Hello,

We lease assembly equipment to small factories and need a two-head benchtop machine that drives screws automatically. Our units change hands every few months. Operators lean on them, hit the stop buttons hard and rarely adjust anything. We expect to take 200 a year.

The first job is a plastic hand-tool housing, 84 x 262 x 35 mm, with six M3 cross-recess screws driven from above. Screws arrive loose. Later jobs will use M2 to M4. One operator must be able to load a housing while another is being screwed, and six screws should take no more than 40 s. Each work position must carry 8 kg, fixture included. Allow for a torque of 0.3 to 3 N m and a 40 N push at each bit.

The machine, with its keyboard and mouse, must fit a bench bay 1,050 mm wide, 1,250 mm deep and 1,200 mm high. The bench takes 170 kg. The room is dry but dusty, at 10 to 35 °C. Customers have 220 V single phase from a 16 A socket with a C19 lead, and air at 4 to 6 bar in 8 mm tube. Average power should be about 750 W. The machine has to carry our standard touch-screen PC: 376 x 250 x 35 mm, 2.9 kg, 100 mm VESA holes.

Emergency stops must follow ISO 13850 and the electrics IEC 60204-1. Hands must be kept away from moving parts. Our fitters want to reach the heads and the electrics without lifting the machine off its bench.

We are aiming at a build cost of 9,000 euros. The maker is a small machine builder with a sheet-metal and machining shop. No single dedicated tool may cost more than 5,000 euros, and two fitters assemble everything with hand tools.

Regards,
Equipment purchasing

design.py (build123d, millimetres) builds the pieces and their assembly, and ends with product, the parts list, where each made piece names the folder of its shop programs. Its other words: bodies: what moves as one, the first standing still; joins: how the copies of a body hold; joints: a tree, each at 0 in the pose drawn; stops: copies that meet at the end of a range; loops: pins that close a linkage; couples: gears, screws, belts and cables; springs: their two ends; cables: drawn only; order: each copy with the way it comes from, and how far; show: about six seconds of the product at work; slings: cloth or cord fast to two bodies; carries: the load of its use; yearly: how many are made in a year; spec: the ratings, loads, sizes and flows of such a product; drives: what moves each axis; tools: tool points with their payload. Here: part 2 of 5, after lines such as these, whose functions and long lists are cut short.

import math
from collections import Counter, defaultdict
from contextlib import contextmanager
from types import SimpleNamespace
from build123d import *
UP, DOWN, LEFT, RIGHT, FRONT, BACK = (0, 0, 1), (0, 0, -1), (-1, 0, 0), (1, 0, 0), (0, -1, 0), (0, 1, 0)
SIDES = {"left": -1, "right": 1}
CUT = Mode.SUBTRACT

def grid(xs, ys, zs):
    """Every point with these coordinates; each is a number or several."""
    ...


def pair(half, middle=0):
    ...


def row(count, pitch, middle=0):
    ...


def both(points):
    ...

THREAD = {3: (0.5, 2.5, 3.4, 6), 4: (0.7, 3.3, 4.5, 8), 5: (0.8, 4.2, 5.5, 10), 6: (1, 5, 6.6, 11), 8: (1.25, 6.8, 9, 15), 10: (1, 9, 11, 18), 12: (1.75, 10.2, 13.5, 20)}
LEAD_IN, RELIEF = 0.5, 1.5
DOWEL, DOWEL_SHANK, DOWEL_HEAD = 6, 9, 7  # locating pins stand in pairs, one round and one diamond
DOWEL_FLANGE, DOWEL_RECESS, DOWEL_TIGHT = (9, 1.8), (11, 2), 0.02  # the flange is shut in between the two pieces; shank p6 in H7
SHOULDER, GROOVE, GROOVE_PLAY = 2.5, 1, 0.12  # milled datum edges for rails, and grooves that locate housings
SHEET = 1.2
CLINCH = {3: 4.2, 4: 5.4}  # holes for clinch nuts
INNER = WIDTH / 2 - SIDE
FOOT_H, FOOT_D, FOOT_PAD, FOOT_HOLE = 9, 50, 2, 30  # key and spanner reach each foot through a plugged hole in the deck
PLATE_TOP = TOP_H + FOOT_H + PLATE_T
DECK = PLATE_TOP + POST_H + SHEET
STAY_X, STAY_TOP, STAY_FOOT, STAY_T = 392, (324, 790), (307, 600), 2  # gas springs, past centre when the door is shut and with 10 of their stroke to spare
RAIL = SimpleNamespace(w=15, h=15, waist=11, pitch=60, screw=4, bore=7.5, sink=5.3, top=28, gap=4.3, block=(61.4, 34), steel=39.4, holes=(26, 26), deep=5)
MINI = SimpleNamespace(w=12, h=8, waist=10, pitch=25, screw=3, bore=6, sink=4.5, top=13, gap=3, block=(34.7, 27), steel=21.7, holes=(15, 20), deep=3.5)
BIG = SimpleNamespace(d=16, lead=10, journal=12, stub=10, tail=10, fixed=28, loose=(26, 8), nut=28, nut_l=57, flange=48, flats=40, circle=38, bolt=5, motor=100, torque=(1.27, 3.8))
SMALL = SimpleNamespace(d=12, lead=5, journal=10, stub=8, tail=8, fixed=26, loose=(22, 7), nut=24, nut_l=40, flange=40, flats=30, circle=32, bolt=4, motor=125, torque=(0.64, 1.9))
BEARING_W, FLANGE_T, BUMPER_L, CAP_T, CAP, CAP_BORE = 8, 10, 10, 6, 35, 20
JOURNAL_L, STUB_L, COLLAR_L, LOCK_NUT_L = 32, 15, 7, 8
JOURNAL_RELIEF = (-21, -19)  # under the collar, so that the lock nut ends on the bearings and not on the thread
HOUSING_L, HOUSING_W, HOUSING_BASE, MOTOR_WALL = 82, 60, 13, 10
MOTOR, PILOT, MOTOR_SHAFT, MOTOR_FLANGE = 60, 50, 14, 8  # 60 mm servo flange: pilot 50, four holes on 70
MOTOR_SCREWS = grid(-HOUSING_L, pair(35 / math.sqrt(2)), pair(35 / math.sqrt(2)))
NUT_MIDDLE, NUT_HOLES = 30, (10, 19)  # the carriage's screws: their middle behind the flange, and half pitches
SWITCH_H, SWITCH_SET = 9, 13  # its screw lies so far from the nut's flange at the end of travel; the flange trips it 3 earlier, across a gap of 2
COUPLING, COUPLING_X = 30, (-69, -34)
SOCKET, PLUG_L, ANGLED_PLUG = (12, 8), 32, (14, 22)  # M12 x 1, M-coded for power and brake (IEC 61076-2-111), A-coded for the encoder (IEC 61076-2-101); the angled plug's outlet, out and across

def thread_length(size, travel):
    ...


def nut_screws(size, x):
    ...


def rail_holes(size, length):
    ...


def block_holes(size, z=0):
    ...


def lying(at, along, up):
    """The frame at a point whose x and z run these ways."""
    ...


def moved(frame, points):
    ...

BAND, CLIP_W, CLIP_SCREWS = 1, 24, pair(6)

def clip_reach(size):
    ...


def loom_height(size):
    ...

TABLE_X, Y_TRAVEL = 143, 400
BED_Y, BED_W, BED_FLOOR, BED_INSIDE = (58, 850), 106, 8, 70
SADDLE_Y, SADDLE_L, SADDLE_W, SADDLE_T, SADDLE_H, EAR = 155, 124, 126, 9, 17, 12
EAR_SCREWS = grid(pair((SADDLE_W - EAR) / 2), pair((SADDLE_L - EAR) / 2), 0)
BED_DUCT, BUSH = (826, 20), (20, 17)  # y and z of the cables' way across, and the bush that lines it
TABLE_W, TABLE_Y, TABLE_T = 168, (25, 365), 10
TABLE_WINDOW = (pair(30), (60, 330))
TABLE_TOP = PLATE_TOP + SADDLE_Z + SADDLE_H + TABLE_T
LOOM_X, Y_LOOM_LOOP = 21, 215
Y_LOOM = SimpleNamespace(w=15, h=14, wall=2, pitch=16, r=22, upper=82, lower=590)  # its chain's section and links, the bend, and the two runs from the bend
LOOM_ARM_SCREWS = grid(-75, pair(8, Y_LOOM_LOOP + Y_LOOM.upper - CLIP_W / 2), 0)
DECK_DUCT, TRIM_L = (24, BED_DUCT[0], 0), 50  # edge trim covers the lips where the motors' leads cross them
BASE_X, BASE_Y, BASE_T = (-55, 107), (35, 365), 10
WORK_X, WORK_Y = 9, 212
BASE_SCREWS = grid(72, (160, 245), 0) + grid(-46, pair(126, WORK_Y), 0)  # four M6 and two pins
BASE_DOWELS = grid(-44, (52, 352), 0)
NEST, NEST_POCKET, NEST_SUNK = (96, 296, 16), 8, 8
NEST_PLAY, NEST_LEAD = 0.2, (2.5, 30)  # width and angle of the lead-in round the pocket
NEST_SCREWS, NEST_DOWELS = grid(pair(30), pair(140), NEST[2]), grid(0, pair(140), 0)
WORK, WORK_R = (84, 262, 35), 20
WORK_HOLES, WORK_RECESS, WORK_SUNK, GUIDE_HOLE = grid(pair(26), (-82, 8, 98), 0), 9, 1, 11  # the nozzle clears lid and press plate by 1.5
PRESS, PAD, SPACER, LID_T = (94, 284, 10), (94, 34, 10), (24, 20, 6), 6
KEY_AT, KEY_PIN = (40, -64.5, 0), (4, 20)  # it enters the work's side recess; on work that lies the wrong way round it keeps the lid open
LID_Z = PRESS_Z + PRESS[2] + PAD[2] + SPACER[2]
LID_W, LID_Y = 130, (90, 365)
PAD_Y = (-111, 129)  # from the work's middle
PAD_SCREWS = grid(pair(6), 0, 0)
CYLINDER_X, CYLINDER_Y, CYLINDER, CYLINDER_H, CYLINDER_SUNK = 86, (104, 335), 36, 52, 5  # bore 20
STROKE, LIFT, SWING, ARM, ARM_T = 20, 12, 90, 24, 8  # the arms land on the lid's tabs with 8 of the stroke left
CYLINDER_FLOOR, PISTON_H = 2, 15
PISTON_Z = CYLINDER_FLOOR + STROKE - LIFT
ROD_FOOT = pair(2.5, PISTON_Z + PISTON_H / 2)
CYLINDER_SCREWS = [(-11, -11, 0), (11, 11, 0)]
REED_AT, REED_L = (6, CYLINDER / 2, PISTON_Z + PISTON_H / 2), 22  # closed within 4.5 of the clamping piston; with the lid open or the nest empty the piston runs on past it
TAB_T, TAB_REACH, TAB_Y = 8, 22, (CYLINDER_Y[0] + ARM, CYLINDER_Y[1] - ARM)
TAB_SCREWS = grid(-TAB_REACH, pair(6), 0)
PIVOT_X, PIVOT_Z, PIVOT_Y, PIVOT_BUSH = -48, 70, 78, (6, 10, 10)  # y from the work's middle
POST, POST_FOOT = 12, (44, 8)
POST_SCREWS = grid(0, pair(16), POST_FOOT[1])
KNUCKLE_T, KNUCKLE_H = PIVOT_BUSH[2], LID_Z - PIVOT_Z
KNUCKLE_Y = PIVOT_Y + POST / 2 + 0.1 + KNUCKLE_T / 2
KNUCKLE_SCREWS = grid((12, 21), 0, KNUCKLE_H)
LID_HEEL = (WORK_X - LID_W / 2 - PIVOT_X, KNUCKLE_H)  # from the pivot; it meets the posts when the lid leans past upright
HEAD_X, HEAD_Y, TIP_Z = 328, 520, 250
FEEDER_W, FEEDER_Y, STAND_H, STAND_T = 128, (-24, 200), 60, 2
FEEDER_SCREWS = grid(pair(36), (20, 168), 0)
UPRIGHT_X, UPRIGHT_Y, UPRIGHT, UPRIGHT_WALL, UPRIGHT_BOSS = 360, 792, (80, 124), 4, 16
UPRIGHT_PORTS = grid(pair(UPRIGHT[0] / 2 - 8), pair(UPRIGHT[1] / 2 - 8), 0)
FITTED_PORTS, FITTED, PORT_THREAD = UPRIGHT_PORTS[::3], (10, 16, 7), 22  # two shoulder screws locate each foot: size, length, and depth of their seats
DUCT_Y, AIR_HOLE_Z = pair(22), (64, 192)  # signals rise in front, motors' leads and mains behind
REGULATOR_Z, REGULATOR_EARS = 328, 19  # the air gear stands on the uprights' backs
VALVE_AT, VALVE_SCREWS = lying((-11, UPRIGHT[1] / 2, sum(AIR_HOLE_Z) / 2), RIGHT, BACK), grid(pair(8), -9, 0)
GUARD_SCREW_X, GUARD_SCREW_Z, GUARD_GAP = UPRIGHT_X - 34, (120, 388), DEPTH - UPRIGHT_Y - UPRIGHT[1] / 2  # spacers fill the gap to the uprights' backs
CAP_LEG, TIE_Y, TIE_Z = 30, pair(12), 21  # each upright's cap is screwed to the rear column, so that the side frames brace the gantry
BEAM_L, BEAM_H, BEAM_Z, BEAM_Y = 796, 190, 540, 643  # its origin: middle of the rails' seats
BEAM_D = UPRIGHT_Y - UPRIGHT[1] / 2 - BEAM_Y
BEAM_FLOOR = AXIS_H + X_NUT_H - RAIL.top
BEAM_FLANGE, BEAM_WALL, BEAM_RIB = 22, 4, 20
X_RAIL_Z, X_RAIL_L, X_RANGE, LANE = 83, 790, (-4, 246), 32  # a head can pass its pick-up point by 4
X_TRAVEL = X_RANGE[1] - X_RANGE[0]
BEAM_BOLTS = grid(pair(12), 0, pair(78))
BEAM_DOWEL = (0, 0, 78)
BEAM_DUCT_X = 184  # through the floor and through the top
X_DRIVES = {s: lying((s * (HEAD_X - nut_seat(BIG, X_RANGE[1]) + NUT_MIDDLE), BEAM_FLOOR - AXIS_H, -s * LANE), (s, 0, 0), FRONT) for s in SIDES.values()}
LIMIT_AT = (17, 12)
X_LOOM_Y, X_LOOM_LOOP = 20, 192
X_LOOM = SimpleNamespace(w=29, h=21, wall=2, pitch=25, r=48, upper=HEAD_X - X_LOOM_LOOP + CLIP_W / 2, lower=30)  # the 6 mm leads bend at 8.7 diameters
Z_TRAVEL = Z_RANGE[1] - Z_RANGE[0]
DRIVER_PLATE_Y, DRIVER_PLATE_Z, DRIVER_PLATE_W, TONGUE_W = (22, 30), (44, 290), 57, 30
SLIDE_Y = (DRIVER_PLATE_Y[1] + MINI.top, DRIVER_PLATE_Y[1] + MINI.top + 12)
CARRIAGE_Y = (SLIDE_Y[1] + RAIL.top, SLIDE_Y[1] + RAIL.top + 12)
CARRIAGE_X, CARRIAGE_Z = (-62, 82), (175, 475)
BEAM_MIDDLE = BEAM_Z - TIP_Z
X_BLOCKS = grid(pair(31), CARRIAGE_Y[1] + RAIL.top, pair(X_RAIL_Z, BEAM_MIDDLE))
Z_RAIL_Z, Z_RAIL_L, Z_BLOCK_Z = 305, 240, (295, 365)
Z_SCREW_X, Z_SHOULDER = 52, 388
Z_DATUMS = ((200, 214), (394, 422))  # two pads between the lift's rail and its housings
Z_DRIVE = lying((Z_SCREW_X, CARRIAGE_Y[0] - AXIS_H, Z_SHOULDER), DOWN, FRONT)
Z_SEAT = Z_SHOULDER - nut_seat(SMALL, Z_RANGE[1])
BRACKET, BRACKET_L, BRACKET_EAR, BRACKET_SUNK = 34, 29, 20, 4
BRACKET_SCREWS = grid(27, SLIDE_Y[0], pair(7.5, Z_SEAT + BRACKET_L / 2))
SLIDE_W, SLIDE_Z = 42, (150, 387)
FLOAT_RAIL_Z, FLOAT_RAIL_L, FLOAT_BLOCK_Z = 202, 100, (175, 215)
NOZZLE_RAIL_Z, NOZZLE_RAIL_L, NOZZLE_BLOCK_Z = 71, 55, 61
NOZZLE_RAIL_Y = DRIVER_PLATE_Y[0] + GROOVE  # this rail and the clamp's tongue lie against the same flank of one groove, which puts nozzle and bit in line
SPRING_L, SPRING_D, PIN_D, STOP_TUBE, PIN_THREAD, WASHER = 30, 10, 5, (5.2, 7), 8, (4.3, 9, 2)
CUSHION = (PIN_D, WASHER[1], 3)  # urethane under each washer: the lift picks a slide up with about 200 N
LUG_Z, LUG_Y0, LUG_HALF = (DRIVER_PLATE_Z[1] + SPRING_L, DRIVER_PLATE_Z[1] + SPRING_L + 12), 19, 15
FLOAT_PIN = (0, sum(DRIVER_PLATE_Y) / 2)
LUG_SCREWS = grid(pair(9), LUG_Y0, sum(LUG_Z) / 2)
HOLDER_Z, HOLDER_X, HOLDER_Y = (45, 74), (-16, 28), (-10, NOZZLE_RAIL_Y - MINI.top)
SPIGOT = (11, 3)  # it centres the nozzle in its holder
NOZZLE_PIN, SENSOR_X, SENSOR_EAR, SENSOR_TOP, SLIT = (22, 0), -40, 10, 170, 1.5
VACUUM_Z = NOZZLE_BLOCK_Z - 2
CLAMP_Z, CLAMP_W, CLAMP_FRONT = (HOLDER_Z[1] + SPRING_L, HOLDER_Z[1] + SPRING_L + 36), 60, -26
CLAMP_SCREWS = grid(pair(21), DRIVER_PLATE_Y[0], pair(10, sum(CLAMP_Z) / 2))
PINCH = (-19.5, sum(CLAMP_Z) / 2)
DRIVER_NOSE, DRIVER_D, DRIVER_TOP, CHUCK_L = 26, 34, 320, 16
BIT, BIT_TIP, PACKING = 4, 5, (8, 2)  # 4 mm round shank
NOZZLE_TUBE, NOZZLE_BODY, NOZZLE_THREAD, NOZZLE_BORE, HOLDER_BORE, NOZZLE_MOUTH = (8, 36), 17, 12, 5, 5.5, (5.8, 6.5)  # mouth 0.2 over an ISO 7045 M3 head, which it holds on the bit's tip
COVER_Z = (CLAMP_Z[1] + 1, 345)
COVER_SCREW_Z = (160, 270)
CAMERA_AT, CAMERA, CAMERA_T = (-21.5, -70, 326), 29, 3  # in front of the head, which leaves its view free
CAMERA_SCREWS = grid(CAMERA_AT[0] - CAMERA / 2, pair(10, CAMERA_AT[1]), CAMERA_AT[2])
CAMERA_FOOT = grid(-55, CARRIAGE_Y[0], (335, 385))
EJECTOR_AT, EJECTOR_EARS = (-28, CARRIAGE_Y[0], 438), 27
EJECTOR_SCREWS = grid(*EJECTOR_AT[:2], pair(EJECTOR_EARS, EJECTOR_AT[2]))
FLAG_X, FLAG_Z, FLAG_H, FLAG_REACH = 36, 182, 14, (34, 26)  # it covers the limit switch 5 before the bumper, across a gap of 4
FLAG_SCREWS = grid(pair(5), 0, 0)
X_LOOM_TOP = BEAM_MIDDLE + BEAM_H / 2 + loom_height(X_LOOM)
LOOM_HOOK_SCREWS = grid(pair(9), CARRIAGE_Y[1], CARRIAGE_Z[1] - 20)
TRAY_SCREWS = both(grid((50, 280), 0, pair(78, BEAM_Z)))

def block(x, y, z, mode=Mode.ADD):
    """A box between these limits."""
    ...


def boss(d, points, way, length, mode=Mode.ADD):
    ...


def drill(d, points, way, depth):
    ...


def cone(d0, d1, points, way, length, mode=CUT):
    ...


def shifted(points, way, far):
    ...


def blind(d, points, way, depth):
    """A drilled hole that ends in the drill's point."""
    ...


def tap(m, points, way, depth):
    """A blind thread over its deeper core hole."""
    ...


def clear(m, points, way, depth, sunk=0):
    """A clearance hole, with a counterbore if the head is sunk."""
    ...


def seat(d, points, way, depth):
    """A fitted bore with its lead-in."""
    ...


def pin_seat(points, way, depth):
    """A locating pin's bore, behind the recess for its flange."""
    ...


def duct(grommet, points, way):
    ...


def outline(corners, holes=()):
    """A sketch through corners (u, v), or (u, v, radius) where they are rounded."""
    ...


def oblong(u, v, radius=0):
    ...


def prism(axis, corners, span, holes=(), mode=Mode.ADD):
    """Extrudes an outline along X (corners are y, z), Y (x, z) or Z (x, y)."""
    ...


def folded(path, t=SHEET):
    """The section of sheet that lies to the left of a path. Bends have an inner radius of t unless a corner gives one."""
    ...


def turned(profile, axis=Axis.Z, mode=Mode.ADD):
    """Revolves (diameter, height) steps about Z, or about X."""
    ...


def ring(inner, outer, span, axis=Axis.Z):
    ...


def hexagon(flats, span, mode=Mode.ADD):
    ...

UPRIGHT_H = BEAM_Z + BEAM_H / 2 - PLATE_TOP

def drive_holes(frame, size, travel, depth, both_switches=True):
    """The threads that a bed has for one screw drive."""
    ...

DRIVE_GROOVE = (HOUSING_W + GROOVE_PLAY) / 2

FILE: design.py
def make_table():  # origin on its top; drilled for a left or a right fixture
    with BuildPart() as table:
        prism("Z", oblong(pair(TABLE_W / 2), TABLE_Y, 3), (-TABLE_T, 0), [oblong(*TABLE_WINDOW, 15)])
        clear(5, shifted(EAR_SCREWS, BACK, SADDLE_Y), DOWN, TABLE_T, 5.4)
        drill(6, both(BASE_SCREWS), DOWN, TABLE_T)
        drill(4, both(LOOM_ARM_SCREWS), DOWN, TABLE_T)
        pin_seat(both(BASE_DOWELS), DOWN, TABLE_T)
    return table.part


LOOM_ARM = TABLE_X + LOOM_ARM_SCREWS[0][0] - LOOM_X  # from the table's screws to the loom
LOOM_ARM_RISE = DECK + loom_height(Y_LOOM) - TABLE_TOP


def make_loom_arm():  # origin between its screws, x toward the loom
    with BuildPart() as arm:
        prism("Y", folded([(-6, 0), (14, 0), (14, LOOM_ARM_RISE), (LOOM_ARM + 8, LOOM_ARM_RISE)]), pair(16))
        clear(4, grid(0, pair(8), 0), UP, SHEET)
        clear(3, grid(LOOM_ARM - clip_reach(Y_LOOM), CLIP_SCREWS, LOOM_ARM_RISE), UP, SHEET)
    return arm.part


# Fixtures; their plates have through holes only, and are turned over for the other side

def make_fixture_base():
    with BuildPart() as base:
        prism("Z", oblong(BASE_X, BASE_Y, 2), (0, BASE_T))
        clear(6, BASE_SCREWS, UP, BASE_T)
        drill(DOWEL, BASE_DOWELS + moved(Pos(WORK_X, WORK_Y, 0), NEST_DOWELS), UP, BASE_T)
        drill(4, [(PIVOT_X, post + y, 0) for post in pair(PIVOT_Y, WORK_Y) for _, y, _ in POST_SCREWS], UP, BASE_T)
        drill(4, [(WORK_X + x, WORK_Y + y, 0) for x, y, _ in NEST_SCREWS], UP, BASE_T)
        drill(4, [p for y in CYLINDER_Y for p in moved(Pos(CYLINDER_X, y, 0), CYLINDER_SCREWS)], UP, BASE_T)
    return base.part


NEST_OUTLINE = oblong(pair(WORK[0] / 2 + NEST_PLAY), pair(WORK[1] / 2 + NEST_PLAY), WORK_R)
NEST_LEAD_H = NEST_LEAD[0] / math.tan(math.radians(NEST_LEAD[1]))


def make_nest():
    with BuildPart() as nest:
        prism("Z", oblong(pair(NEST[0] / 2), pair(NEST[1] / 2), 4), (0, NEST[2]))
        prism("Z", NEST_OUTLINE, (NEST[2] - NEST_POCKET, NEST[2]), mode=CUT)
        top = nest.faces().sort_by(Axis.Z)[-1]
        chamfer(top.inner_wires()[0].edges(), NEST_LEAD[0], NEST_LEAD_H, reference=top)
        clear(4, NEST_SCREWS, DOWN, NEST[2], NEST_SUNK)
        pin_seat(NEST_DOWELS, UP, NEST[2])
    return nest.part


PRESS_SCREWS = [(x, y, 0) for y in PAD_Y for x, _, _ in PAD_SCREWS]


def make_press_plate():  # drilled for a left or a right key pin
    with BuildPart() as plate:
        prism("Z", oblong(pair(PRESS[0] / 2), pair(PRESS[1] / 2, 6), 2), (0, PRESS[2]))
        drill(GUIDE_HOLE, WORK_HOLES, UP, PRESS[2])
        seat(KEY_PIN[0], both([KEY_AT]), UP, PRESS[2])
        drill(4, PRESS_SCREWS, UP, PRESS[2])
    return plate.part


def make_press_pad():
    with BuildPart() as pad:
        prism("Z", oblong(pair(PAD[0] / 2), pair(PAD[1] / 2, -6), 2), (0, PAD[2]))
        clear(4, PAD_SCREWS, UP, PAD[2])
    return pad.part


def make_press_spacer():
    with BuildPart() as spacer:
        prism("Z", oblong(pair(SPACER[0] / 2), pair(SPACER[1] / 2), 2), (0, SPACER[2]))
        clear(4, PAD_SCREWS, UP, SPACER[2])
    return spacer.part


LID_SCREWS = [p for y in TAB_Y for p in moved(Pos(CYLINDER_X, y, 0), TAB_SCREWS)] + [(PIVOT_X + x, y, 0) for y in pair(KNUCKLE_Y, WORK_Y) for x, _, _ in KNUCKLE_SCREWS]


def make_fixture_lid():
    with BuildPart() as lid:
        prism("Z", oblong(pair(LID_W / 2, WORK_X), LID_Y, 2), (0, LID_T))
        drill(GUIDE_HOLE, moved(Pos(WORK_X, WORK_Y, 0), WORK_HOLES), UP, LID_T)
        clear(4, moved(Pos(WORK_X, WORK_Y, 0), PRESS_SCREWS) + LID_SCREWS, UP, LID_T)
    return lid.part


def make_lid_tab():  # origin under the lid, where a clamp's arm bears
    with BuildPart() as tab:
        prism("Z", oblong((-TAB_REACH - 6, 8), pair(12), 3), (-TAB_T, 0))
        drill(4, TAB_SCREWS, DOWN, TAB_T)
    return tab.part


def make_lid_post():  # origin on the fixture's base
    (length, foot), half, pivot = POST_FOOT, POST / 2, PIVOT_Z - BASE_T
    side = [(length / 2, 0), (length / 2, foot, 1), (half, foot, 5.5), (half, pivot + 5)]
    with BuildPart() as post:
        prism("X", side + [(-p[0], *p[1:]) for p in side[::-1]], pair(half))
        clear(4, POST_SCREWS, DOWN, foot)
        drill(5, [(0, -half, pivot)], BACK, POST)
    return post.part


def make_lid_knuckle():  # origin on the pivot
    hub, reach = -LID_HEEL[0], KNUCKLE_SCREWS[1][0] + 5
    with BuildPart() as knuckle:
        prism("Y", [(-hub, -hub, hub - 1), (hub - 3, -hub, 4), (reach, -1, 2), (reach, KNUCKLE_H), (-hub, KNUCKLE_H)], pair(KNUCKLE_T / 2))
        seat(PIVOT_BUSH[1], [(0, -KNUCKLE_T / 2, 0)], BACK, KNUCKLE_T)
        tap(4, KNUCKLE_SCREWS, DOWN, 7)
    return knuckle.part


# Gantry

def upright_section():
    x, y = UPRIGHT[0] / 2 - UPRIGHT_WALL, UPRIGHT[1] / 2 - UPRIGHT_WALL
    u, v = UPRIGHT[0] / 2 - UPRIGHT_BOSS, UPRIGHT[1] / 2 - UPRIGHT_BOSS
    corner = [(x, v, 2), (u, v, 7), (u, y, 2)]
    room = [(a * p[0], b * p[1], p[2]) for a, b in ((1, 1), (-1, 1), (-1, -1), (1, -1)) for p in corner[::a * b]]
    return oblong(pair(UPRIGHT[0] / 2), pair(UPRIGHT[1] / 2), 3), room


REGULATOR_SCREWS = grid(pair(REGULATOR_EARS), UPRIGHT[1] / 2, REGULATOR_Z)


def make_upright():  # origin on the base plate
    edge, room = upright_section()
    bolts, front = shifted(BEAM_BOLTS, UP, BEAM_Z - PLATE_TOP), UPRIGHT[1] / 2
    with BuildPart() as upright:
        prism("Z", edge, (0, UPRIGHT_H), [room])
        drill(THREAD[8][1], UPRIGHT_PORTS, UP, UPRIGHT_H)
        drill(8, UPRIGHT_PORTS, UP, PORT_THREAD)
        drill(8, shifted(UPRIGHT_PORTS, UP, UPRIGHT_H), DOWN, PORT_THREAD)
        seat(FITTED[0], FITTED_PORTS, UP, FITTED[2])
        clear(8, shifted(bolts, FRONT, front), BACK, UPRIGHT_WALL)
        seat(DOWEL, moved(Pos(0, -front, BEAM_Z - PLATE_TOP), [BEAM_DOWEL]), BACK, UPRIGHT_WALL)
        drill(THREAD[8][3], shifted(bolts, BACK, front), FRONT, UPRIGHT_WALL)  # the key's way to the beam's screws
        drill(4, REGULATOR_SCREWS, FRONT, UPRIGHT_WALL)
        drill(4, grid(pair(UPRIGHT_X - GUARD_SCREW_X), front, [z - PLATE_TOP for z in GUARD_SCREW_Z]), FRONT, 8)  # for the rear guard, into the corner ports
        drill(3, moved(VALVE_AT, VALVE_SCREWS), FRONT, UPRIGHT_WALL)
        duct("Air grommet", grid(0, front, AIR_HOLE_Z), FRONT)
        for s in SIDES.values():
            duct("Duct grommet", grid(s * UPRIGHT[0] / 2, DUCT_Y, BED_DUCT[1]), (-s, 0, 0))
    return upright.part


TIE_SCREWS = grid(INNER - UPRIGHT_X - UPRIGHT_WALL, TIE_Y, TIE_Z)


def make_upright_cap():  # origin on the upright's top, x outward
    (x, y), t, leg, half = (v / 2 for v in UPRIGHT), UPRIGHT_WALL, INNER - UPRIGHT_X, TIE_Y[1] + 8
    with BuildPart() as cap:
        prism("Z", oblong(pair(x), pair(y), 3), (0, t))
        block((leg - 3 * t, x), pair(half + t), (0, t), CUT)
        prism("Y", folded([(0, 0), (leg, 0), (leg, CAP_LEG)], t), pair(half))
        clear(8, UPRIGHT_PORTS, UP, t)
        clear(4, TIE_SCREWS, RIGHT, t)
        duct("Duct grommet", grid(0, DUCT_Y, 0), UP)
    return cap.part


def beam_section():
    """A channel for the two screws in front of a closed box; corners are (y, z)."""
    z, mouth, rib = BEAM_H / 2, BEAM_H / 2 - BEAM_FLANGE, BEAM_H / 2 - 27
    back, floor, wall = BEAM_D - 4, BEAM_FLOOR + BED_FLOOR, BEAM_H / 2 - 6
    edge = [(BEAM_FLOOR - GROOVE, mouth, 2), (-SHOULDER, mouth), (-SHOULDER, z, 1), (BEAM_D, z), (BEAM_D, rib), (back, rib)]
    room = [(floor, wall, 3), (BEAM_D - BEAM_RIB, wall, 2), (BEAM_D - BEAM_RIB, rib, 2), (back - BEAM_WALL, rib - 6, 2)]
    return [half + [(p[0], -p[1], *p[2:]) for p in half[::-1]] for half in (edge, room)]


X_LOOM_FOOT = both(grid([X_LOOM_LOOP + X_LOOM.lower - CLIP_W / 2 + x for x in CLIP_SCREWS], X_LOOM_Y + clip_reach(X_LOOM), BEAM_H / 2))
LIMIT_SCREWS = grid(pair(LIMIT_AT[0]), LIMIT_AT[1] + 12, -BEAM_H / 2)
BEAM_DUCT_Y = BEAM_FLOOR + BED_FLOOR + 12
BEAM_DUCTS = {FRONT: [(s * BEAM_DUCT_X, BEAM_FLOOR, s * LANE) for s in SIDES.values()], UP: grid(pair(BEAM_DUCT_X), BEAM_DUCT_Y, BEAM_H / 2)}
BEAM_DOWELS = both(moved(Pos(UPRIGHT_X, BEAM_D, 0), [BEAM_DOWEL]))
BEAM_SEATS = [(s * (BEAM_H / 2 - BEAM_FLANGE), s * (X_RAIL_Z + RAIL.w / 2)) for s in SIDES.values()]


def make_beam():
    edge, room = beam_section()
    with BuildPart() as beam:
        prism("X", edge, pair(BEAM_L / 2), [room])
        for z, lane in zip(BEAM_SEATS, pair(LANE)):
            block(pair(BEAM_L / 2), (-SHOULDER, 0), z, CUT)
            block(pair(BEAM_L / 2), (BEAM_FLOOR - GROOVE, BEAM_FLOOR), pair(DRIVE_GROOVE, lane), CUT)
        tap(RAIL.screw, grid(rail_holes(RAIL, X_RAIL_L), 0, pair(X_RAIL_Z)), BACK, 8)
        for s, frame in X_DRIVES.items():
            drive_holes(frame, BIG, X_TRAVEL, BED_FLOOR, False)
            tap(8, moved(Pos(s * UPRIGHT_X, BEAM_D, 0), BEAM_BOLTS), FRONT, 14)
        pin_seat(BEAM_DOWELS, FRONT, BEAM_RIB)
        drill(BUSH[0], BEAM_DUCTS[FRONT], BACK, BED_FLOOR)
        drill(BUSH[0], BEAM_DUCTS[UP], DOWN, BED_FLOOR)
        tap(5, [(x, BEAM_D, z - BEAM_Z) for x, _, z in TRAY_SCREWS], FRONT, 12)
        tap(3, X_LOOM_FOOT, DOWN, 8)
        tap(3, LIMIT_SCREWS, UP, 8)
    return beam.part


# Heads

X_BLOCK_FRAMES = [lying(at, RIGHT, FRONT) for at in X_BLOCKS]
Z_BLOCK_FRAMES = [lying((0, CARRIAGE_Y[0], z), UP, FRONT) for z in Z_BLOCK_Z]
FLOAT_BLOCK_FRAMES = [lying((0, SLIDE_Y[0], z), UP, FRONT) for z in FLOAT_BLOCK_Z]
NOZZLE_BLOCK_FRAME = lying((0, NOZZLE_RAIL_Y, NOZZLE_BLOCK_Z), UP, FRONT)


def over_blocks(frames, size, thickness):
    """The holes of these blocks, on the far face of the plate that lies on them."""
    return [p for frame in frames for p in moved(frame, block_holes(size, size.top + thickness))]


def carriage_nut_screws(s):
    return grid(pair(NUT_HOLES[0]), CARRIAGE_Y[0], pair(NUT_HOLES[1], BEAM_MIDDLE - s * LANE))


def make_carriage():  # drilled for the upper and the lower screw
    t = CARRIAGE_Y[1] - CARRIAGE_Y[0]
    with BuildPart() as carriage:
        prism("Y", oblong(CARRIAGE_X, CARRIAGE_Z, 3), CARRIAGE_Y)
        for z in Z_DATUMS:
            prism("Y", oblong((RAIL.w / 2, Z_SCREW_X - HOUSING_W / 2), z, 2), (CARRIAGE_Y[0] - SHOULDER, CARRIAGE_Y[0]))
        clear(4, over_blocks(X_BLOCK_FRAMES, RAIL, t), BACK, t, 4.4)
        clear(5, carriage_nut_screws(-1) + carriage_nut_screws(1), BACK, t, 5.4)
        drill(RAIL.screw, grid(0, CARRIAGE_Y[0], [Z_RAIL_Z + z for z in rail_holes(RAIL, Z_RAIL_L)]), BACK, t)
        drive_holes(Z_DRIVE, SMALL, Z_TRAVEL, t)
        drill(4, CAMERA_FOOT + EJECTOR_SCREWS + shifted(LOOM_HOOK_SCREWS, FRONT, t) + both(moved(Pos(FLAG_X, CARRIAGE_Y[0], FLAG_Z), FLAG_SCREWS)), BACK, t)
    return carriage.part


def make_lift_slide():
    t, x, wing = SLIDE_Y[1] - SLIDE_Y[0], SLIDE_W / 2, Z_SCREW_X - BRACKET / 2 - 1
    edge = [(-x, SLIDE_Z[0], 2), (x, SLIDE_Z[0], 2), (x, Z_SEAT, 5.5), (wing, Z_SEAT, 2), (wing, Z_SEAT + BRACKET_L, 2), (x, Z_SEAT + BRACKET_L, 5.5), (x, SLIDE_Z[1], 2), (-x, SLIDE_Z[1], 2)]
    with BuildPart() as slide:
        prism("Y", edge, SLIDE_Y)
        clear(4, over_blocks(Z_BLOCK_FRAMES, RAIL, t), BACK, t, 4.4)
        drill(MINI.screw, grid(0, SLIDE_Y[0], [FLOAT_RAIL_Z + z for z in rail_holes(MINI, FLOAT_RAIL_L)]), BACK, t)
        drill(5, BRACKET_SCREWS, BACK, t)
        drill(4, shifted(LUG_SCREWS, BACK, SLIDE_Y[0] - LUG_Y0), BACK, t)
    return slide.part


BRACKET_Y = pair(BRACKET / 2, Z_DRIVE.position.Y)


def make_nut_bracket():
    x, y = pair(BRACKET / 2, Z_SCREW_X), BRACKET_Y
    with BuildPart() as bracket:
        prism("Z", [(BRACKET_EAR, y[0]), (x[1], y[0]), (x[1], y[1]), (x[0], y[1]), (x[0], SLIDE_Y[0]), (BRACKET_EAR, SLIDE_Y[0])], (Z_SEAT, Z_SEAT + BRACKET_L))
        seat(SMALL.nut, [(Z_SCREW_X, sum(y) / 2, Z_SEAT)], UP, BRACKET_L)
        tap(SMALL.bolt, moved(Z_DRIVE, nut_screws(SMALL, Z_SHOULDER - Z_SEAT)), UP, 12)
        clear(5, shifted(BRACKET_SCREWS, FRONT, SLIDE_Y[0] - y[0]), BACK, SLIDE_Y[0] - y[0], BRACKET_SUNK)
    return bracket.part


def make_float_lug():
    with BuildPart() as lug:
        block(pair(LUG_HALF), (LUG_Y0, SLIDE_Y[0]), LUG_Z)
        drill(PIN_D + 0.3, [(*FLOAT_PIN, LUG_Z[0])], UP, LUG_Z[1] - LUG_Z[0])
        clear(4, LUG_SCREWS, BACK, SLIDE_Y[0] - LUG_Y0, 4.4)
    return lug.part


def make_driver_plate():
    t, x, u, step = DRIVER_PLATE_Y[1] - DRIVER_PLATE_Y[0], DRIVER_PLATE_W / 2, TONGUE_W / 2, CLAMP_Z[0]
    low, high = DRIVER_PLATE_Z
    with BuildPart() as plate:
        prism("Y", [(-u, low, 2), (u, low, 2), (u, step, 5.5), (x, step, 2), (x, high), (-x, high), (-x, step, 2), (-u, step, 5.5)], DRIVER_PLATE_Y)
        prism("Y", oblong(pair((MINI.w + GROOVE_PLAY) / 2), (low - 6, CLAMP_Z[1] + 6), 5.5), (DRIVER_PLATE_Y[0], NOZZLE_RAIL_Y), mode=CUT)
        clear(3, over_blocks(FLOAT_BLOCK_FRAMES, MINI, t), BACK, t, 3)
        clear(4, CLAMP_SCREWS, BACK, t)
        drill(MINI.screw, grid(0, DRIVER_PLATE_Y[0], [NOZZLE_RAIL_Z + z for z in rail_holes(MINI, NOZZLE_RAIL_L)]), BACK, t)
        tap(4, [(*FLOAT_PIN, high)], DOWN, PIN_THREAD + 2)
        for s in SIDES.values():
            tap(3, grid(s * x, FLOAT_PIN[1], COVER_SCREW_Z), (-s, 0, 0), 7)
    return plate.part


def make_driver_clamp():
    x, h = CLAMP_W / 2, CLAMP_Z[1] - CLAMP_Z[0]
    with BuildPart() as clamp:
        block(pair(x), (CLAMP_FRONT, DRIVER_PLATE_Y[0]), CLAMP_Z)
        block(pair(MINI.w / 2), (DRIVER_PLATE_Y[0], NOZZLE_RAIL_Y - 0.2), CLAMP_Z)  # tongue
        prism("Z", [(-x, DRIVER_PLATE_Y[0]), (SENSOR_X - 10, 8, 4), (SENSOR_X - 10, -8, 4), (-x, CLAMP_FRONT)], (CLAMP_Z[0], CLAMP_Z[0] + SENSOR_EAR))
        seat(DRIVER_NOSE, [(0, 0, CLAMP_Z[1])], DOWN, h)
        block(pair(SLIT / 2), (CLAMP_FRONT, 0), CLAMP_Z, CUT)
        drill(10, [(SENSOR_X, 0, CLAMP_Z[0])], UP, SENSOR_EAR)
        drill(PIN_D + 0.3, [(*NOZZLE_PIN, CLAMP_Z[0])], UP, h)
        tap(4, CLAMP_SCREWS, FRONT, 10)
        tap(5, [(x, *PINCH)], LEFT, x + 12)
        clear(5, [(x, *PINCH)], LEFT, x)
        drill(9.5, [(x, *PINCH)], LEFT, 20)
    return clamp.part


def make_nozzle_holder():
    low, high = HOLDER_Z
    with BuildPart() as holder:
        prism("Y", [(HOLDER_X[0], low), (HOLDER_X[1], low), (HOLDER_X[1], high), (SENSOR_X - 6, high), (SENSOR_X - 6, high - 6), (HOLDER_X[0], high - 6, 5.5)], (HOLDER_Y[0], HOLDER_Y[1] + GROOVE))
        block(pair((MINI.block[1] + GROOVE_PLAY) / 2), (HOLDER_Y[1], HOLDER_Y[1] + GROOVE), HOLDER_Z, CUT)  # the block's seat
        drill(THREAD[10][1], [(0, 0, low)], UP, NOZZLE_THREAD + 7)
        drill(10, [(0, 0, low)], UP, NOZZLE_THREAD + 1)
        seat(SPIGOT[0], [(0, 0, low)], UP, SPIGOT[1])
        drill(HOLDER_BORE, [(0, 0, low)], UP, high - low)
        seat(PACKING[0], [(0, 0, high)], DOWN, PACKING[1])
        clear(3, over_blocks([NOZZLE_BLOCK_FRAME], MINI, HOLDER_Y[1] - HOLDER_Y[0]), BACK, HOLDER_Y[1] - HOLDER_Y[0], 3)
        tap(4, [(*NOZZLE_PIN, high)], DOWN, PIN_THREAD + 0.5)
        drill(3, [(SENSOR_X, 0, high)], DOWN, 6)
        drill(THREAD[5][1], [(HOLDER_X[1], 0, VACUUM_Z)], LEFT, HOLDER_X[1])
        drill(5, [(HOLDER_X[1], 0, VACUUM_Z)], LEFT, 6)
    return holder.part


NOZZLE_TOP, NOZZLE_NECK = HOLDER_Z[0] + NOZZLE_THREAD, pair(1, HOLDER_Z[0] + SPIGOT[1] + 0.8)

NOZZLE_TOMMY = (3.4, (0, NOZZLE_BODY / 2, HOLDER_Z[0] - 4), FRONT, 3)  # for a hook spanner
NOZZLE_PROFILE = [(NOZZLE_TUBE[0] - 0.6, 0), (NOZZLE_TUBE[0], 0.3), NOZZLE_TUBE, (NOZZLE_BODY - 2, NOZZLE_TUBE[1]), (NOZZLE_BODY, NOZZLE_TUBE[1] + 1), (NOZZLE_BODY, HOLDER_Z[0]),
                  (SPIGOT[0] - 0.02, HOLDER_Z[0]), (SPIGOT[0] - 0.02, NOZZLE_NECK[0]), (8.6, NOZZLE_NECK[0]), (8.6, NOZZLE_NECK[1]), (10, NOZZLE_NECK[1]), (10, NOZZLE_TOP - 0.5), (9, NOZZLE_TOP)]


def make_nozzle():
    with BuildPart() as nozzle:
        turned([(0, 0), *NOZZLE_PROFILE, (0, NOZZLE_TOP)])
        drill(NOZZLE_BORE, [(0, 0, 0)], UP, NOZZLE_TOP)
        drill(NOZZLE_MOUTH[0], [(0, 0, 0)], UP, NOZZLE_MOUTH[1])
        blind(NOZZLE_TOMMY[0], [NOZZLE_TOMMY[1]], *NOZZLE_TOMMY[2:])
    return nozzle.part


def pin_profile(lug):
    """A spring's guide: a tube on it ends the travel one way, a cushioned washer on its shoulder the other."""
    top, t = SPRING_L + lug + CUSHION[2], PIN_THREAD
    return [(0, -t), (3.2, -t), (4, 0.4 - t), (4, -RELIEF), (3, -RELIEF), (3, 0), (PIN_D, 0), (PIN_D, top), (3, top), (3, top + RELIEF), (4, top + RELIEF), (4, top + t - 0.4), (3.2, top + t), (0, top + t)]


FLOAT_PIN_PROFILE, NOZZLE_PIN_PROFILE = pin_profile(LUG_Z[1] - LUG_Z[0]), pin_profile(CLAMP_Z[1] - CLAMP_Z[0])


def make_float_pin():
    with BuildPart() as pin:
        turned(FLOAT_PIN_PROFILE)
    return pin.part


def make_nozzle_pin():
    with BuildPart() as pin:
        turned(NOZZLE_PIN_PROFILE)
    return pin.part


FLOAT_WIRE, NOZZLE_WIRE = 1.2, 0.7  # with the weights, 52 to 77 N on bit and nozzle, of which the nozzle takes 5 to 8


def coil(wire):  # the room that a spring takes up when it is fitted
    with BuildPart() as spring:
        ring(SPRING_D - 2 * wire, SPRING_D, (0, SPRING_L))
    return spring.part


def make_float_spring():
    return coil(FLOAT_WIRE)


def make_nozzle_spring():
    return coil(NOZZLE_WIRE)


def make_driver_cover():
    x = DRIVER_PLATE_W / 2 + SHEET
    with BuildPart() as cover:
        prism("Z", folded([(-x, DRIVER_PLATE_Y[1] + 3), (-x, CLAMP_FRONT), (x, CLAMP_FRONT), (x, DRIVER_PLATE_Y[1] + 3)]), COVER_Z)
        prism("Y", oblong(pair(9), pair(12, COVER_Z[0]), 2), pair(SHEET, CLAMP_FRONT), mode=CUT)
        clear(3, grid(-x, FLOAT_PIN[1], COVER_SCREW_Z), RIGHT, 2 * x)
    return cover.part


def make_camera_bracket():
    (x, front, z), t, (low, high) = CAMERA_SCREWS[0], CAMERA_T, (CAMERA_AT[2] - 12, CAMERA_FOOT[1][2] + 8)
    with BuildPart() as bracket:
        prism("Z", folded([(x, front - 6), (x, CARRIAGE_Y[0]), (CARRIAGE_X[0], CARRIAGE_Y[0])], t), (low, high))
        prism("X", [(front - 7, z + 12), (front + 26, z + 12), (CARRIAGE_Y[0] - 20, high), (front - 7, high)], (x - t, x), mode=CUT)
        clear(3, CAMERA_SCREWS, LEFT, t)
        clear(4, CAMERA_FOOT, FRONT, t)
    return bracket.part


def make_limit_flag():  # origin between its screws, x toward the machine's middle
    (x, y), knee = FLAG_REACH, 18
    with BuildPart() as flag:
        prism("Z", folded([(-11, 0), (knee, 0), (knee, y - STAY_T), (x, y - STAY_T)], STAY_T), pair(FLAG_H / 2))
        clear(4, FLAG_SCREWS, BACK, STAY_T)
    return flag.part


LOOM_HOOK_Y = BEAM_Y - HEAD_Y + X_LOOM_Y + clip_reach(X_LOOM)


def make_loom_hook():
    with BuildPart() as hook:
        prism("X", folded([(LOOM_HOOK_Y + 7, X_LOOM_TOP + STAY_T), (CARRIAGE_Y[1], X_LOOM_TOP + STAY_T), (CARRIAGE_Y[1], LOOM_HOOK_SCREWS[0][2] - 8)], STAY_T), pair(16))
        clear(4, LOOM_HOOK_SCREWS, BACK, STAY_T)
        clear(3, grid(CLIP_SCREWS, LOOM_HOOK_Y, X_LOOM_TOP), UP, STAY_T)
    return hook.part


# Standard fasteners

KEY = {3: 2.5, 4: 3, 5: 4, 6: 5, 8: 6}


def shank(m, length):
    return [(0, -length), (0.76 * m, -length), (m, 0.12 * m - length), (m, 0)]


def make_cap_screw(m, length):  # ISO 4762
    head = {3: 5.5, 4: 7, 5: 8.5, 6: 10, 8: 13}[m]
    with BuildPart() as screw:
        turned([*shank(m, length), (head, 0), (head, 0.9 * m), (0.9 * head, m), (0, m)])
        hexagon(KEY[m], (0.45 * m, m), CUT)
    return screw.part


def make_button_screw(m, length):  # ISO 7380
    head, high = 1.9 * m, 0.55 * m
    with BuildPart() as screw:
        turned([*shank(m, length), (head, 0), (head, 0.15 * high), (0.85 * head, 0.55 * high), (0.48 * head, high), (0, high)])
        hexagon(KEY[m] - 0.5, (0.35 * high, high), CUT)
    return screw.part


def make_nut(m, flats, high):
    with BuildPart() as nut:
        hexagon(flats, (0, high))
        drill(m, [(0, 0, 0)], UP, high)
    return nut.part


def make_insert_nut(m, flats, high, total):  # ISO 10511
    with BuildPart() as nut:
        hexagon(flats, (0, high))
        cone(flats - 0.5, 0.8 * flats, [(0, 0, high)], UP, total - high, Mode.ADD)
        drill(m, [(0, 0, 0)], UP, total)
    return nut.part


def make_dowel(d, length):  # ISO 2338
    with BuildPart() as pin:
        turned([(0, 0), (0.8 * d, 0), (d, 0.1 * d), (d, length - 0.1 * d), (0.8 * d, length), (0, length)])
    return pin.part


def make_locating_pin(diamond):  # origin at the mouth of its recess; a diamond bears only across x
    head, tight, floor = DOWEL - 0.02, DOWEL + DOWEL_TIGHT, -DOWEL_RECESS[1]
    with BuildPart() as pin:
        turned([(0, floor), (head, floor), (head, DOWEL_HEAD - 2), (head - 2, DOWEL_HEAD), (0, DOWEL_HEAD)])
        if diamond:
            prism("Z", [(0.75 * DOWEL, 0), (0, 0.4 * DOWEL), (-0.75 * DOWEL, 0), (0, -0.4 * DOWEL)], (floor, DOWEL_HEAD), mode=Mode.INTERSECT)
        boss(DOWEL_FLANGE[0], [(0, 0, floor)], UP, DOWEL_FLANGE[1])
        turned([(0, floor), (tight, floor), (tight, 0.6 - DOWEL_SHANK), (DOWEL - 1.2, -DOWEL_SHANK), (0, -DOWEL_SHANK)])
    return pin.part


def make_shoulder_screw(d, length, m, thread, head, high):  # ISO 7379; origin where the thread begins
    with BuildPart() as screw:
        turned([*shank(m, thread), (d - 0.6, 0), (d - 0.03, 0.3), (d - 0.03, length), (head, length), (head, length + high), (0, length + high)])
        hexagon(d / 2, (length + 0.4 * high, length + high), CUT)
    return screw.part


def make_standoff(m, flats, length, stud):
    with BuildPart() as post:
        hexagon(flats, (0, length))
        boss(m, [(0, 0, 0)], DOWN, stud)
        drill(m, [(0, 0, length)], DOWN, stud + 1)
    return post.part


def make_ring(inner, outer, length):
    with BuildPart() as part:
        ring(inner, outer, (0, length))
    return part.part


def make_clinch_nut(m, outside, high):
    with BuildPart() as nut:
        turned([(m, -0.9), (CLINCH[m], -0.9), (CLINCH[m], 0), (outside, 0), (outside, high), (m, high)])
    return nut.part


def make_grommet(hole, bore, wall):  # origin on the wall's outside
    with BuildPart() as grommet:
        turned([(bore, 2), (hole + 4, 2), (hole + 4, 0), (hole, 0), (hole, -wall), (hole + 1.6, -wall), (hole - 1, -wall - 2), (bore, -wall - 2)])
    return grommet.part


def make_bush(length):  # origin on the wall's outside
    d, bore = BUSH
    with BuildPart() as bush:
        turned([(bore + 2, 1.5), (d + 3, 1.5), (d + 3, 0), (d, 0), (d, -length), (bore + 1.6, -length), (bore, 1 - length), (bore, 0.5)])
    return bush.part


def make_hole_plug():  # origin on the sheet's outside
    d = FOOT_HOLE
    with BuildPart() as plug:
        turned([(0, 1.2), (d + 4, 1.2), (d + 5, 0), (d, 0), (d, -SHEET), (d + 1, -SHEET), (d - 1, -9), (d - 2.4, -9), (d - 2.4, 0), (0, 0)])
        for size in ((d + 2, 3), (3, d + 2)):
            block(pair(size[0] / 2), pair(size[1] / 2), (-9, 0), CUT)
    return plug.part


def make_edge_trim():  # origin on the middle of the sheet's edge
    with BuildPart() as trim:
        prism("Y", oblong(pair(2.2), (-7, 2), 1.5), pair(TRIM_L / 2))
        block(pair(SHEET / 2), pair(TRIM_L / 2), (-7, 0), CUT)
    return trim.part


def make_levelling_foot():  # origin under the base plate
    with BuildPart() as foot:
        turned([(0, FOOT_PAD - FOOT_H), (FOOT_D, FOOT_PAD - FOOT_H), (FOOT_D, -3), (30, 0), (12, 0), (12, 26), (0, 26)])
        hexagon(6, (20, 26), CUT)
    return foot.part


def make_disc(d, thickness):
    with BuildPart() as disc:
        boss(d, [(0, 0, 0)], UP, thickness)
    return disc.part


EYE_W = 8


def make_stay_pin():
    with BuildPart() as pin:
        turned([(0, -9), (5, -9), (5, 0), (6, 0), (6, EYE_W + 0.3), (10, EYE_W + 0.3), (10, EYE_W + 4.8), (0, EYE_W + 4.8)])
        hexagon(3, (EYE_W + 2, EYE_W + 4.8), CUT)
    return pin.part


# Guides and screw drives

def rail_section(size, play=0):
    w, n, h = size.w / 2 + play, size.waist / 2 + play, size.h
    half = [(w, -play), (w, 0.45 * h), (n, 0.58 * h), (n, 0.68 * h), (w, 0.8 * h), (w, h + play)]
    return half + [(-y, z) for y, z in half[::-1]]


def make_rail(size, length):
    with BuildPart() as rail:
        prism("X", rail_section(size), pair(length / 2))
        drill(size.screw + 0.5, grid(rail_holes(size, length), 0, size.h), DOWN, size.h)
        drill(size.bore, grid(rail_holes(size, length), 0, size.h), DOWN, size.sink)
    return rail.part


def make_rail_block(size):
    length, width = size.block
    with BuildPart() as runner:
        block(pair(size.steel / 2), pair(width / 2), (size.gap, size.top))
        block(pair(length / 2), pair(width / 2 - 0.5), (size.gap, size.top - 0.8))  # end caps with wipers
        prism("X", rail_section(size, 0.05), pair(length / 2), mode=CUT)
        drill(size.screw, block_holes(size, size.top), DOWN, size.deep)
    return runner.part


def make_ball_screw(size, travel):  # its groove and balls are left out
    end, wide, d, tail = thread_length(size, travel), size.loose[1], size.d, size.tail
    start, journal, (low, high) = -JOURNAL_L - STUB_L, size.journal, JOURNAL_RELIEF
    with BuildPart() as screw:
        turned([(0, start), (size.stub - 1, start), (size.stub, start + LEAD_IN), (size.stub, -JOURNAL_L), (journal, -JOURNAL_L), (journal, low), (journal - 1.5, low), (journal - 1.5, high), (journal, high),
                (journal, 0), (d, 0), (d, end - 1), (tail, end - 1), (tail, end - 1 + wide), (tail - 0.4, end - 1 + wide), (tail - 0.4, end + wide + 0.1), (tail, end + wide + 0.1), (tail, end + wide + 1.5), (tail - 1, end + wide + 2), (0, end + wide + 2)], Axis.X)
    return screw.part


def make_ball_nut(size):  # origin at the flange's seat
    with BuildPart() as nut:
        ring(size.d + 0.1, size.flange, (0, FLANGE_T), Axis.X)
        block((0, FLANGE_T), pair(size.flange / 2), pair(size.flats / 2), Mode.INTERSECT)
        ring(size.d + 0.1, size.nut - 0.02, (FLANGE_T - size.nut_l, 0), Axis.X)
        clear(size.bolt, nut_screws(size, 0), RIGHT, FLANGE_T)
    return nut.part


def make_bearing_ring(bore, outside, width, outer):
    race = bore + 0.32 * (outside - bore)
    play = 0.1 * outer
    balls = [(race + play, width), (race + play, 0.7 * width), (race + play + 0.3 * (outside - bore), width / 2), (race + play, 0.3 * width), (race + play, 0)]
    with BuildPart() as part:
        turned([(outside if outer else bore, z) for z in (0, width)] + balls)
    return part.part


def make_lock_nut(size):
    with BuildPart() as nut:
        prism("Z", oblong(pair(size.journal / 2 + 3.5), pair(size.journal / 2 + 3.5), 2), (1, LOCK_NUT_L))
        boss(size.journal + 4.5, [(0, 0, 0)], UP, 1)
        drill(size.journal, [(0, 0, 0)], UP, LOCK_NUT_L)
    return nut.part


def make_coupling(size):
    low, high = COUPLING_X
    with BuildPart() as coupling:
        turned([(MOTOR_SHAFT, low), (COUPLING, low), (COUPLING, low + 12), (COUPLING - 3, low + 12), (COUPLING - 3, high - 12), (COUPLING, high - 12), (COUPLING, high), (size.stub, high), (size.stub, high - 15), (MOTOR_SHAFT, high - 15)], Axis.X)
        drill(5.5, grid((low + 6, high - 6), 11, COUPLING / 2), DOWN, 9)  # clamp screws
    return coupling.part


def motor_sockets(size):
    """Power and encoder sockets, and the way they face."""
    return (grid(-size.motor, 0, (18, 2)), LEFT) if size is BIG else (grid((40 - size.motor, 16 - size.motor), -MOTOR / 2, 0), FRONT)


def make_servo_motor(size):  # origin on the flange's face
    a, b = MOTOR / 2, MOTOR / 2 - 11
    body = [(i * u, j * v) for i, j in ((1, 1), (-1, 1), (-1, -1), (1, -1)) for u, v in [(a, b), (b + 1, b), (b, b + 1), (b, a)][::i * j]]
    with BuildPart() as motor:
        prism("X", oblong(pair(a), pair(a), 3), (-MOTOR_FLANGE, 0))
        prism("X", body, (-size.motor, -MOTOR_FLANGE))
        boss(PILOT - 0.02, [(0, 0, 0)], RIGHT, 3)
        boss(SOCKET[0], *motor_sockets(size), SOCKET[1])
        clear(5, shifted(MOTOR_SCREWS, RIGHT, HOUSING_L), LEFT, MOTOR_FLANGE)
        drill(MOTOR_SHAFT + 0.1, [(3, 0, 0)], LEFT, 63.05)
    return motor.part


def make_motor_plug(angled):  # origin at its socket's root; the angled one's lead leaves along +x
    (d, deep), (out, across) = SOCKET, ANGLED_PLUG
    with BuildPart() as plug:
        turned([(d, 0.5), (d + 3, 0.5), (d + 3, deep + 2), (d + 1, deep + 2), *([(d + 1, out + 6), (0, out + 6)] if angled else [(d + 1, PLUG_L - 10), (9, PLUG_L), (0, PLUG_L)]), (0, deep), (d, deep)])
        if angled:
            boss(10, [(0, 0, out)], RIGHT, across)
    return plug.part


def make_servo_shaft():
    with BuildPart() as shaft:
        turned([(0, -60), (MOTOR_SHAFT, -60), (MOTOR_SHAFT, 29.5), (MOTOR_SHAFT - 1, 30), (0, 30)], Axis.X)
    return shaft.part


def make_home_switch():
    with BuildPart() as switch:
        block((-6, 18), pair(5), (0, SWITCH_H))
        clear(3, [(0, 0, SWITCH_H)], DOWN, SWITCH_H, 3.2)
    return switch.part


def make_limit_switch():  # origin at its screw under the beam
    with BuildPart() as switch:
        prism("X", [(8, 0), (-22, 0), (-22, -32, 2), (-6, -32, 2), (-6, -5), (8, -5)], pair(12))
        drill(14, [(0, -22, -16)], BACK, 1)  # sensing face
        clear(3, [(0, 0, 0)], DOWN, 5)
    return switch.part


def chain_section(size, grown):
    return oblong(pair(size.w / 2 + grown), pair(size.h / 2 + grown))


def make_chain(size):  # origin under the bend's centre; both runs go toward +x
    low, high = size.h / 2 + BAND, size.h / 2 + BAND + 2 * size.r
    bent = round(math.pi * size.r / size.pitch)
    gaps = [Pos(x, 0, z) * Rot(0, turn, 0) for z, run, turn in ((low, size.lower, 0), (high, size.upper, 180)) for x in range(size.pitch, int(run) - CLIP_W, size.pitch)]
    gaps += [Pos(0, 0, low + size.r) * Rot(0, 180 * k / bent, 0) * Pos(0, 0, -size.r) for k in range(bent + 1)]
    with BuildPart() as chain:
        with BuildLine(Plane.XZ) as path:
            Line((size.lower, low), (0, low))
            ThreePointArc((0, low), (-size.r, low + size.r), (0, high))
            Line((0, high), (size.upper, high))
        with BuildSketch(Plane(origin=(size.lower, 0, low), x_dir=BACK, z_dir=RIGHT)):
            add(outline(chain_section(size, 0), [chain_section(size, -size.wall)]))
        sweep(path=path.line)
        with Locations(*(gap * Pos(0, 0, -BAND) for gap in gaps)):
            Box(1.5, size.w + 2, size.h, mode=CUT)  # between the links, down to the band
    return chain.part


def make_chain_bracket(size):  # origin on the chain's middle; the tab lies toward -z and +y
    foot = -size.h / 2 - BAND
    with BuildPart() as bracket:
        prism("X", chain_section(size, BAND), pair(CLIP_W / 2))
        block(pair(CLIP_W / 2), (0, clip_reach(size) + 5), (foot, foot + 2 * BAND))
        prism("X", chain_section(size, 0), pair(CLIP_W / 2), mode=CUT)
        clear(3, grid(CLIP_SCREWS, clip_reach(size), foot), UP, 2 * BAND)
    return bracket.part


# Head units

def make_screwdriver():
    with BuildPart() as driver:
        turned([(10.1, CLAMP_Z[0]), (DRIVER_NOSE - 1, CLAMP_Z[0]), (DRIVER_NOSE, CLAMP_Z[0] + LEAD_IN), (DRIVER_NOSE, CLAMP_Z[1]), (DRIVER_D, CLAMP_Z[1]), (DRIVER_D, DRIVER_TOP - 3), (DRIVER_D - 6, DRIVER_TOP),
                (14, DRIVER_TOP), (14, DRIVER_TOP + 8), (0, DRIVER_TOP + 8), (0, CLAMP_Z[1]), (10.1, CLAMP_Z[1])])
    return driver.part


BIT_GROOVE, BIT_FLAT = (CLAMP_Z[0] - 10, CLAMP_Z[0] - 8), ((0.3, BIT / 2), pair(BIT / 2), (CLAMP_Z[0] - 4, CLAMP_Z[0] + 1))  # half-moon shank


def make_chuck():
    low = CLAMP_Z[0] - CHUCK_L
    with BuildPart() as chuck:
        turned([(BIT, low), (12, low), (14, low + 1), (14, CLAMP_Z[0] - 0.5), (10, CLAMP_Z[0] - 0.5), (10, CLAMP_Z[1]), (0, CLAMP_Z[1]), (0, CLAMP_Z[0] + 1), (BIT, CLAMP_Z[0] + 1)])
        ring(BIT - 0.8, BIT, BIT_GROOVE)  # the sleeve's locking balls
        block(*BIT_FLAT)
    return chuck.part


def make_bit():
    with BuildPart() as bit:
        turned([(0, BIT_TIP), (1, BIT_TIP), (BIT, BIT_TIP + 3), (BIT, BIT_GROOVE[0]), (BIT - 0.8, BIT_GROOVE[0]), (BIT - 0.8, BIT_GROOVE[1]), (BIT, BIT_GROOVE[1]), (BIT, CLAMP_Z[0] + 1), (0, CLAMP_Z[0] + 1)])
        block(*BIT_FLAT, CUT)
        with Locations(*grid(pair(1.5), pair(1.5), BIT_TIP)):
            Box(2.2, 2.2, 8, mode=CUT)  # cross recess, size 1
    return bit.part


def make_packing():  # its lip is bent aside by the bit, and the outside air presses it on
    d, h = PACKING
    with BuildPart() as seal:
        turned([(BIT + 0.4, 0), (d, 0), (d, h), (d - 1, h), (d - 1, 0.6), (BIT + 1, 0.6), (BIT + 0.3, h), (BIT - 0.5, h)])
    return seal.part


def make_depth_sensor():
    low, seat_z = CLAMP_Z[0] - 2, CLAMP_Z[0] + SENSOR_EAR
    with BuildPart() as sensor:
        turned([(5.1, low), (10, low), (10, seat_z), (16, seat_z), (16, SENSOR_TOP), (0, SENSOR_TOP), (0, 145), (5.1, 145)])
        block((-13, 0), pair(4), (SENSOR_TOP - 22, SENSOR_TOP))  # plug
    return sensor.part


def make_sensor_plunger():
    with BuildPart() as plunger:
        turned([(0, HOLDER_Z[1] - 5), (3, HOLDER_Z[1] - 5), (3, HOLDER_Z[1]), (5, HOLDER_Z[1]), (8, HOLDER_Z[1] + 2), (8, HOLDER_Z[1] + 8), (5, HOLDER_Z[1] + 8), (5, 130), (0, 130)])
    return plunger.part


def make_elbow():  # the thread points to -z, the tube leaves along +x
    with BuildPart() as elbow:
        boss(5, [(0, 0, 0)], DOWN, 4)
        hexagon(8, (0, 4))
        block(pair(4), pair(4), (4, 14))
        boss(9, [(4, 0, 9)], RIGHT, 9)
        drill(2, [(0, 0, -4)], UP, 13)
        drill(4, [(13, 0, 9)], LEFT, 14)
    return elbow.part


def make_camera():  # C-mount; origin on the lens's axis at its screws
    with BuildPart() as camera:
        block(pair(CAMERA / 2), pair(CAMERA / 2), pair(21))
        turned([(0, -21), (25.4, -21), (25.4, -25), (28, -25), (28, -55), (48, -55), (48, -68), (44, -68), (26, -60), (0, -60)])  # lens and ring light
        drill(3, grid(-CAMERA / 2, pair(10), 0), RIGHT, 6)
    return camera.part


def make_ejector():  # origin between its screws
    with BuildPart() as ejector:
        block(pair(10), (-16, 0), pair(EJECTOR_EARS + 6))
        block(pair(10), (-40, -16), pair(14))  # valve, filter and vacuum switch
        boss(9, [(0, -28, -14)], DOWN, 8)
        boss(9, [(0, -28, 14)], UP, 8)
        clear(4, grid(0, 0, pair(EJECTOR_EARS)), FRONT, 16)
    return ejector.part


# Fixture and feeder units

PORT_X, PORT_Y, PORT_Z = CYLINDER / 2 + 5, 9, (8, CYLINDER_H - 8)


def make_cylinder():
    with BuildPart() as body:
        prism("Z", oblong(pair(CYLINDER / 2), pair(CYLINDER / 2), 3), (0, CYLINDER_H))
        for y in pair(CYLINDER / 2):
            for x in pair(6):
                block(pair(1.5, x), pair(2, y), (0, CYLINDER_H), CUT)  # sensor grooves
        boss(7, grid(CYLINDER / 2, 0, PORT_Z), RIGHT, 5)
        boss(8, grid(PORT_X, -PORT_Y, PORT_Z), BACK, 2 * PORT_Y)  # push-in tees; on the front cylinder their spare ends are plugged
        drill(10.1, [(0, 0, CYLINDER_H)], DOWN, CYLINDER_H - 5)
        drill(20.1, [(0, 0, CYLINDER_FLOOR)], UP, PISTON_H + STROKE)
        clear(4, grid(pair(11), pair(11), CYLINDER_H), DOWN, CYLINDER_H, CYLINDER_SUNK)
    return body.part


ROD_TOP, ROD_FLATS = LID_Z - BASE_T + ARM_T / 2, 8


def make_piston():
    top, (low, high) = PISTON_Z + PISTON_H, ROD_FOOT
    with BuildPart() as piston:
        turned([(0, PISTON_Z), (20, PISTON_Z), (20, top), (10.1, top), (10.1, high + 0.05), (14.1, high + 0.05), (14.1, low), (0, low)])
    return piston.part


def make_cylinder_rod():  # at the top of its stroke a cam groove turns it, which is left out
    with BuildPart() as rod:
        turned([(0, ROD_FOOT[0]), (14, ROD_FOOT[0]), (14, ROD_FOOT[1]), (10, ROD_FOOT[1]), (10, ROD_TOP), (5, ROD_TOP), (5, ROD_TOP - 9), (0, ROD_TOP - 9)])
        for s in SIDES.values():
            block(pair(5), (s * ROD_FLATS / 2, s * 5), (ROD_TOP - ARM_T / 2, ROD_TOP), CUT)
    return rod.part


def make_clamp_arm():  # origin under it, on the rod's axis
    with BuildPart() as arm:
        prism("Z", oblong((-8, ARM + 6), pair(7), 5), (0, ARM_T))
        prism("Z", oblong(pair(5), pair(ROD_FLATS / 2 + 0.02), 1), (0, ARM_T / 2), mode=CUT)
        clear(5, [(0, 0, 0)], UP, ARM_T)
    return arm.part


def make_reed_switch():  # origin on the mouth of its groove
    with BuildPart() as switch:
        block(pair(1.5), (-2, 0), pair(REED_L / 2))
        block(pair(2.5), (0, 4), pair(REED_L / 2))
    return switch.part


def make_workpiece():
    with BuildPart() as work:
        prism("Z", oblong(pair(WORK[0] / 2), pair(WORK[1] / 2), WORK_R), (0, WORK[2]))
        fillet(work.edges().group_by(Axis.Z)[-1], 8)
        prism("Z", oblong(pair(WORK[0]), pair(WORK[1])), pair(1, 15), [oblong(pair(WORK[0] / 2 - 1), pair(WORK[1] / 2 - 1), WORK_R - 1)], CUT)  # seam
        for x in pair(WORK[0] / 2):
            prism("Z", oblong(pair(5, x), (-70, 60), 4), (12, WORK[2]), mode=CUT)
        block(pair(3, -12), pair(3, -WORK[1] / 2), (10, WORK[2]), CUT)
        drill(WORK_RECESS, shifted(WORK_HOLES, UP, WORK[2]), DOWN, WORK_SUNK)
        drill(2.5, shifted(WORK_HOLES, UP, WORK[2]), DOWN, 14)
    return work.part


FEEDER_DECK, HOPPER_Y, HOPPER_TOP = STAND_H + 78, (76, 198), STAND_H + 148
TRACK_SCREWS, KNOBS = grid(pair(28), -10, FEEDER_DECK), grid(row(3, 26), FEEDER_Y[0] - 3, STAND_H + 27)


def make_feeder_case():  # origin on the deck under the pick-up point
    x = FEEDER_W / 2
    with BuildPart() as case:
        prism("Y", [(-x, STAND_H), (x, STAND_H), (x, FEEDER_DECK, 12), (-x, FEEDER_DECK, 12)], FEEDER_Y)
        prism("Z", oblong(pair(x - 4), HOPPER_Y, 4), (FEEDER_DECK - 10, HOPPER_TOP))
        block(pair(x - 8), (HOPPER_Y[0] + 4, HOPPER_Y[1] - 4), (FEEDER_DECK, HOPPER_TOP), CUT)
        prism("Y", oblong(pair(x - 10), (FEEDER_DECK + 14, HOPPER_TOP - 6), 3), (HOPPER_Y[0], HOPPER_Y[0] + 1), mode=CUT)  # the hopper's window
        block(pair(x - 14), (FEEDER_Y[0] - 3, FEEDER_Y[0]), (STAND_H + 16, FEEDER_DECK - 4))  # front plate
        block(pair(x - 20), (FEEDER_Y[0], FEEDER_Y[0] + 4), (STAND_H, STAND_H + 10), CUT)
        drill(4, shifted(FEEDER_SCREWS, UP, STAND_H), UP, 8)
        drill(3, TRACK_SCREWS, DOWN, 6)
        drill(4, KNOBS, BACK, 6)
    return case.part


def make_feeder_lid():
    with BuildPart() as lid:
        prism("Z", oblong(pair(FEEDER_W / 2 - 3), (HOPPER_Y[0] - 1, HOPPER_Y[1] + 1), 5), (HOPPER_TOP, HOPPER_TOP + 8))
        prism("Z", oblong(pair(FEEDER_W / 2 - 14), (HOPPER_Y[0] + 12, HOPPER_Y[1] - 12), 5), (HOPPER_TOP + 6, HOPPER_TOP + 8), mode=CUT)
    return lid.part
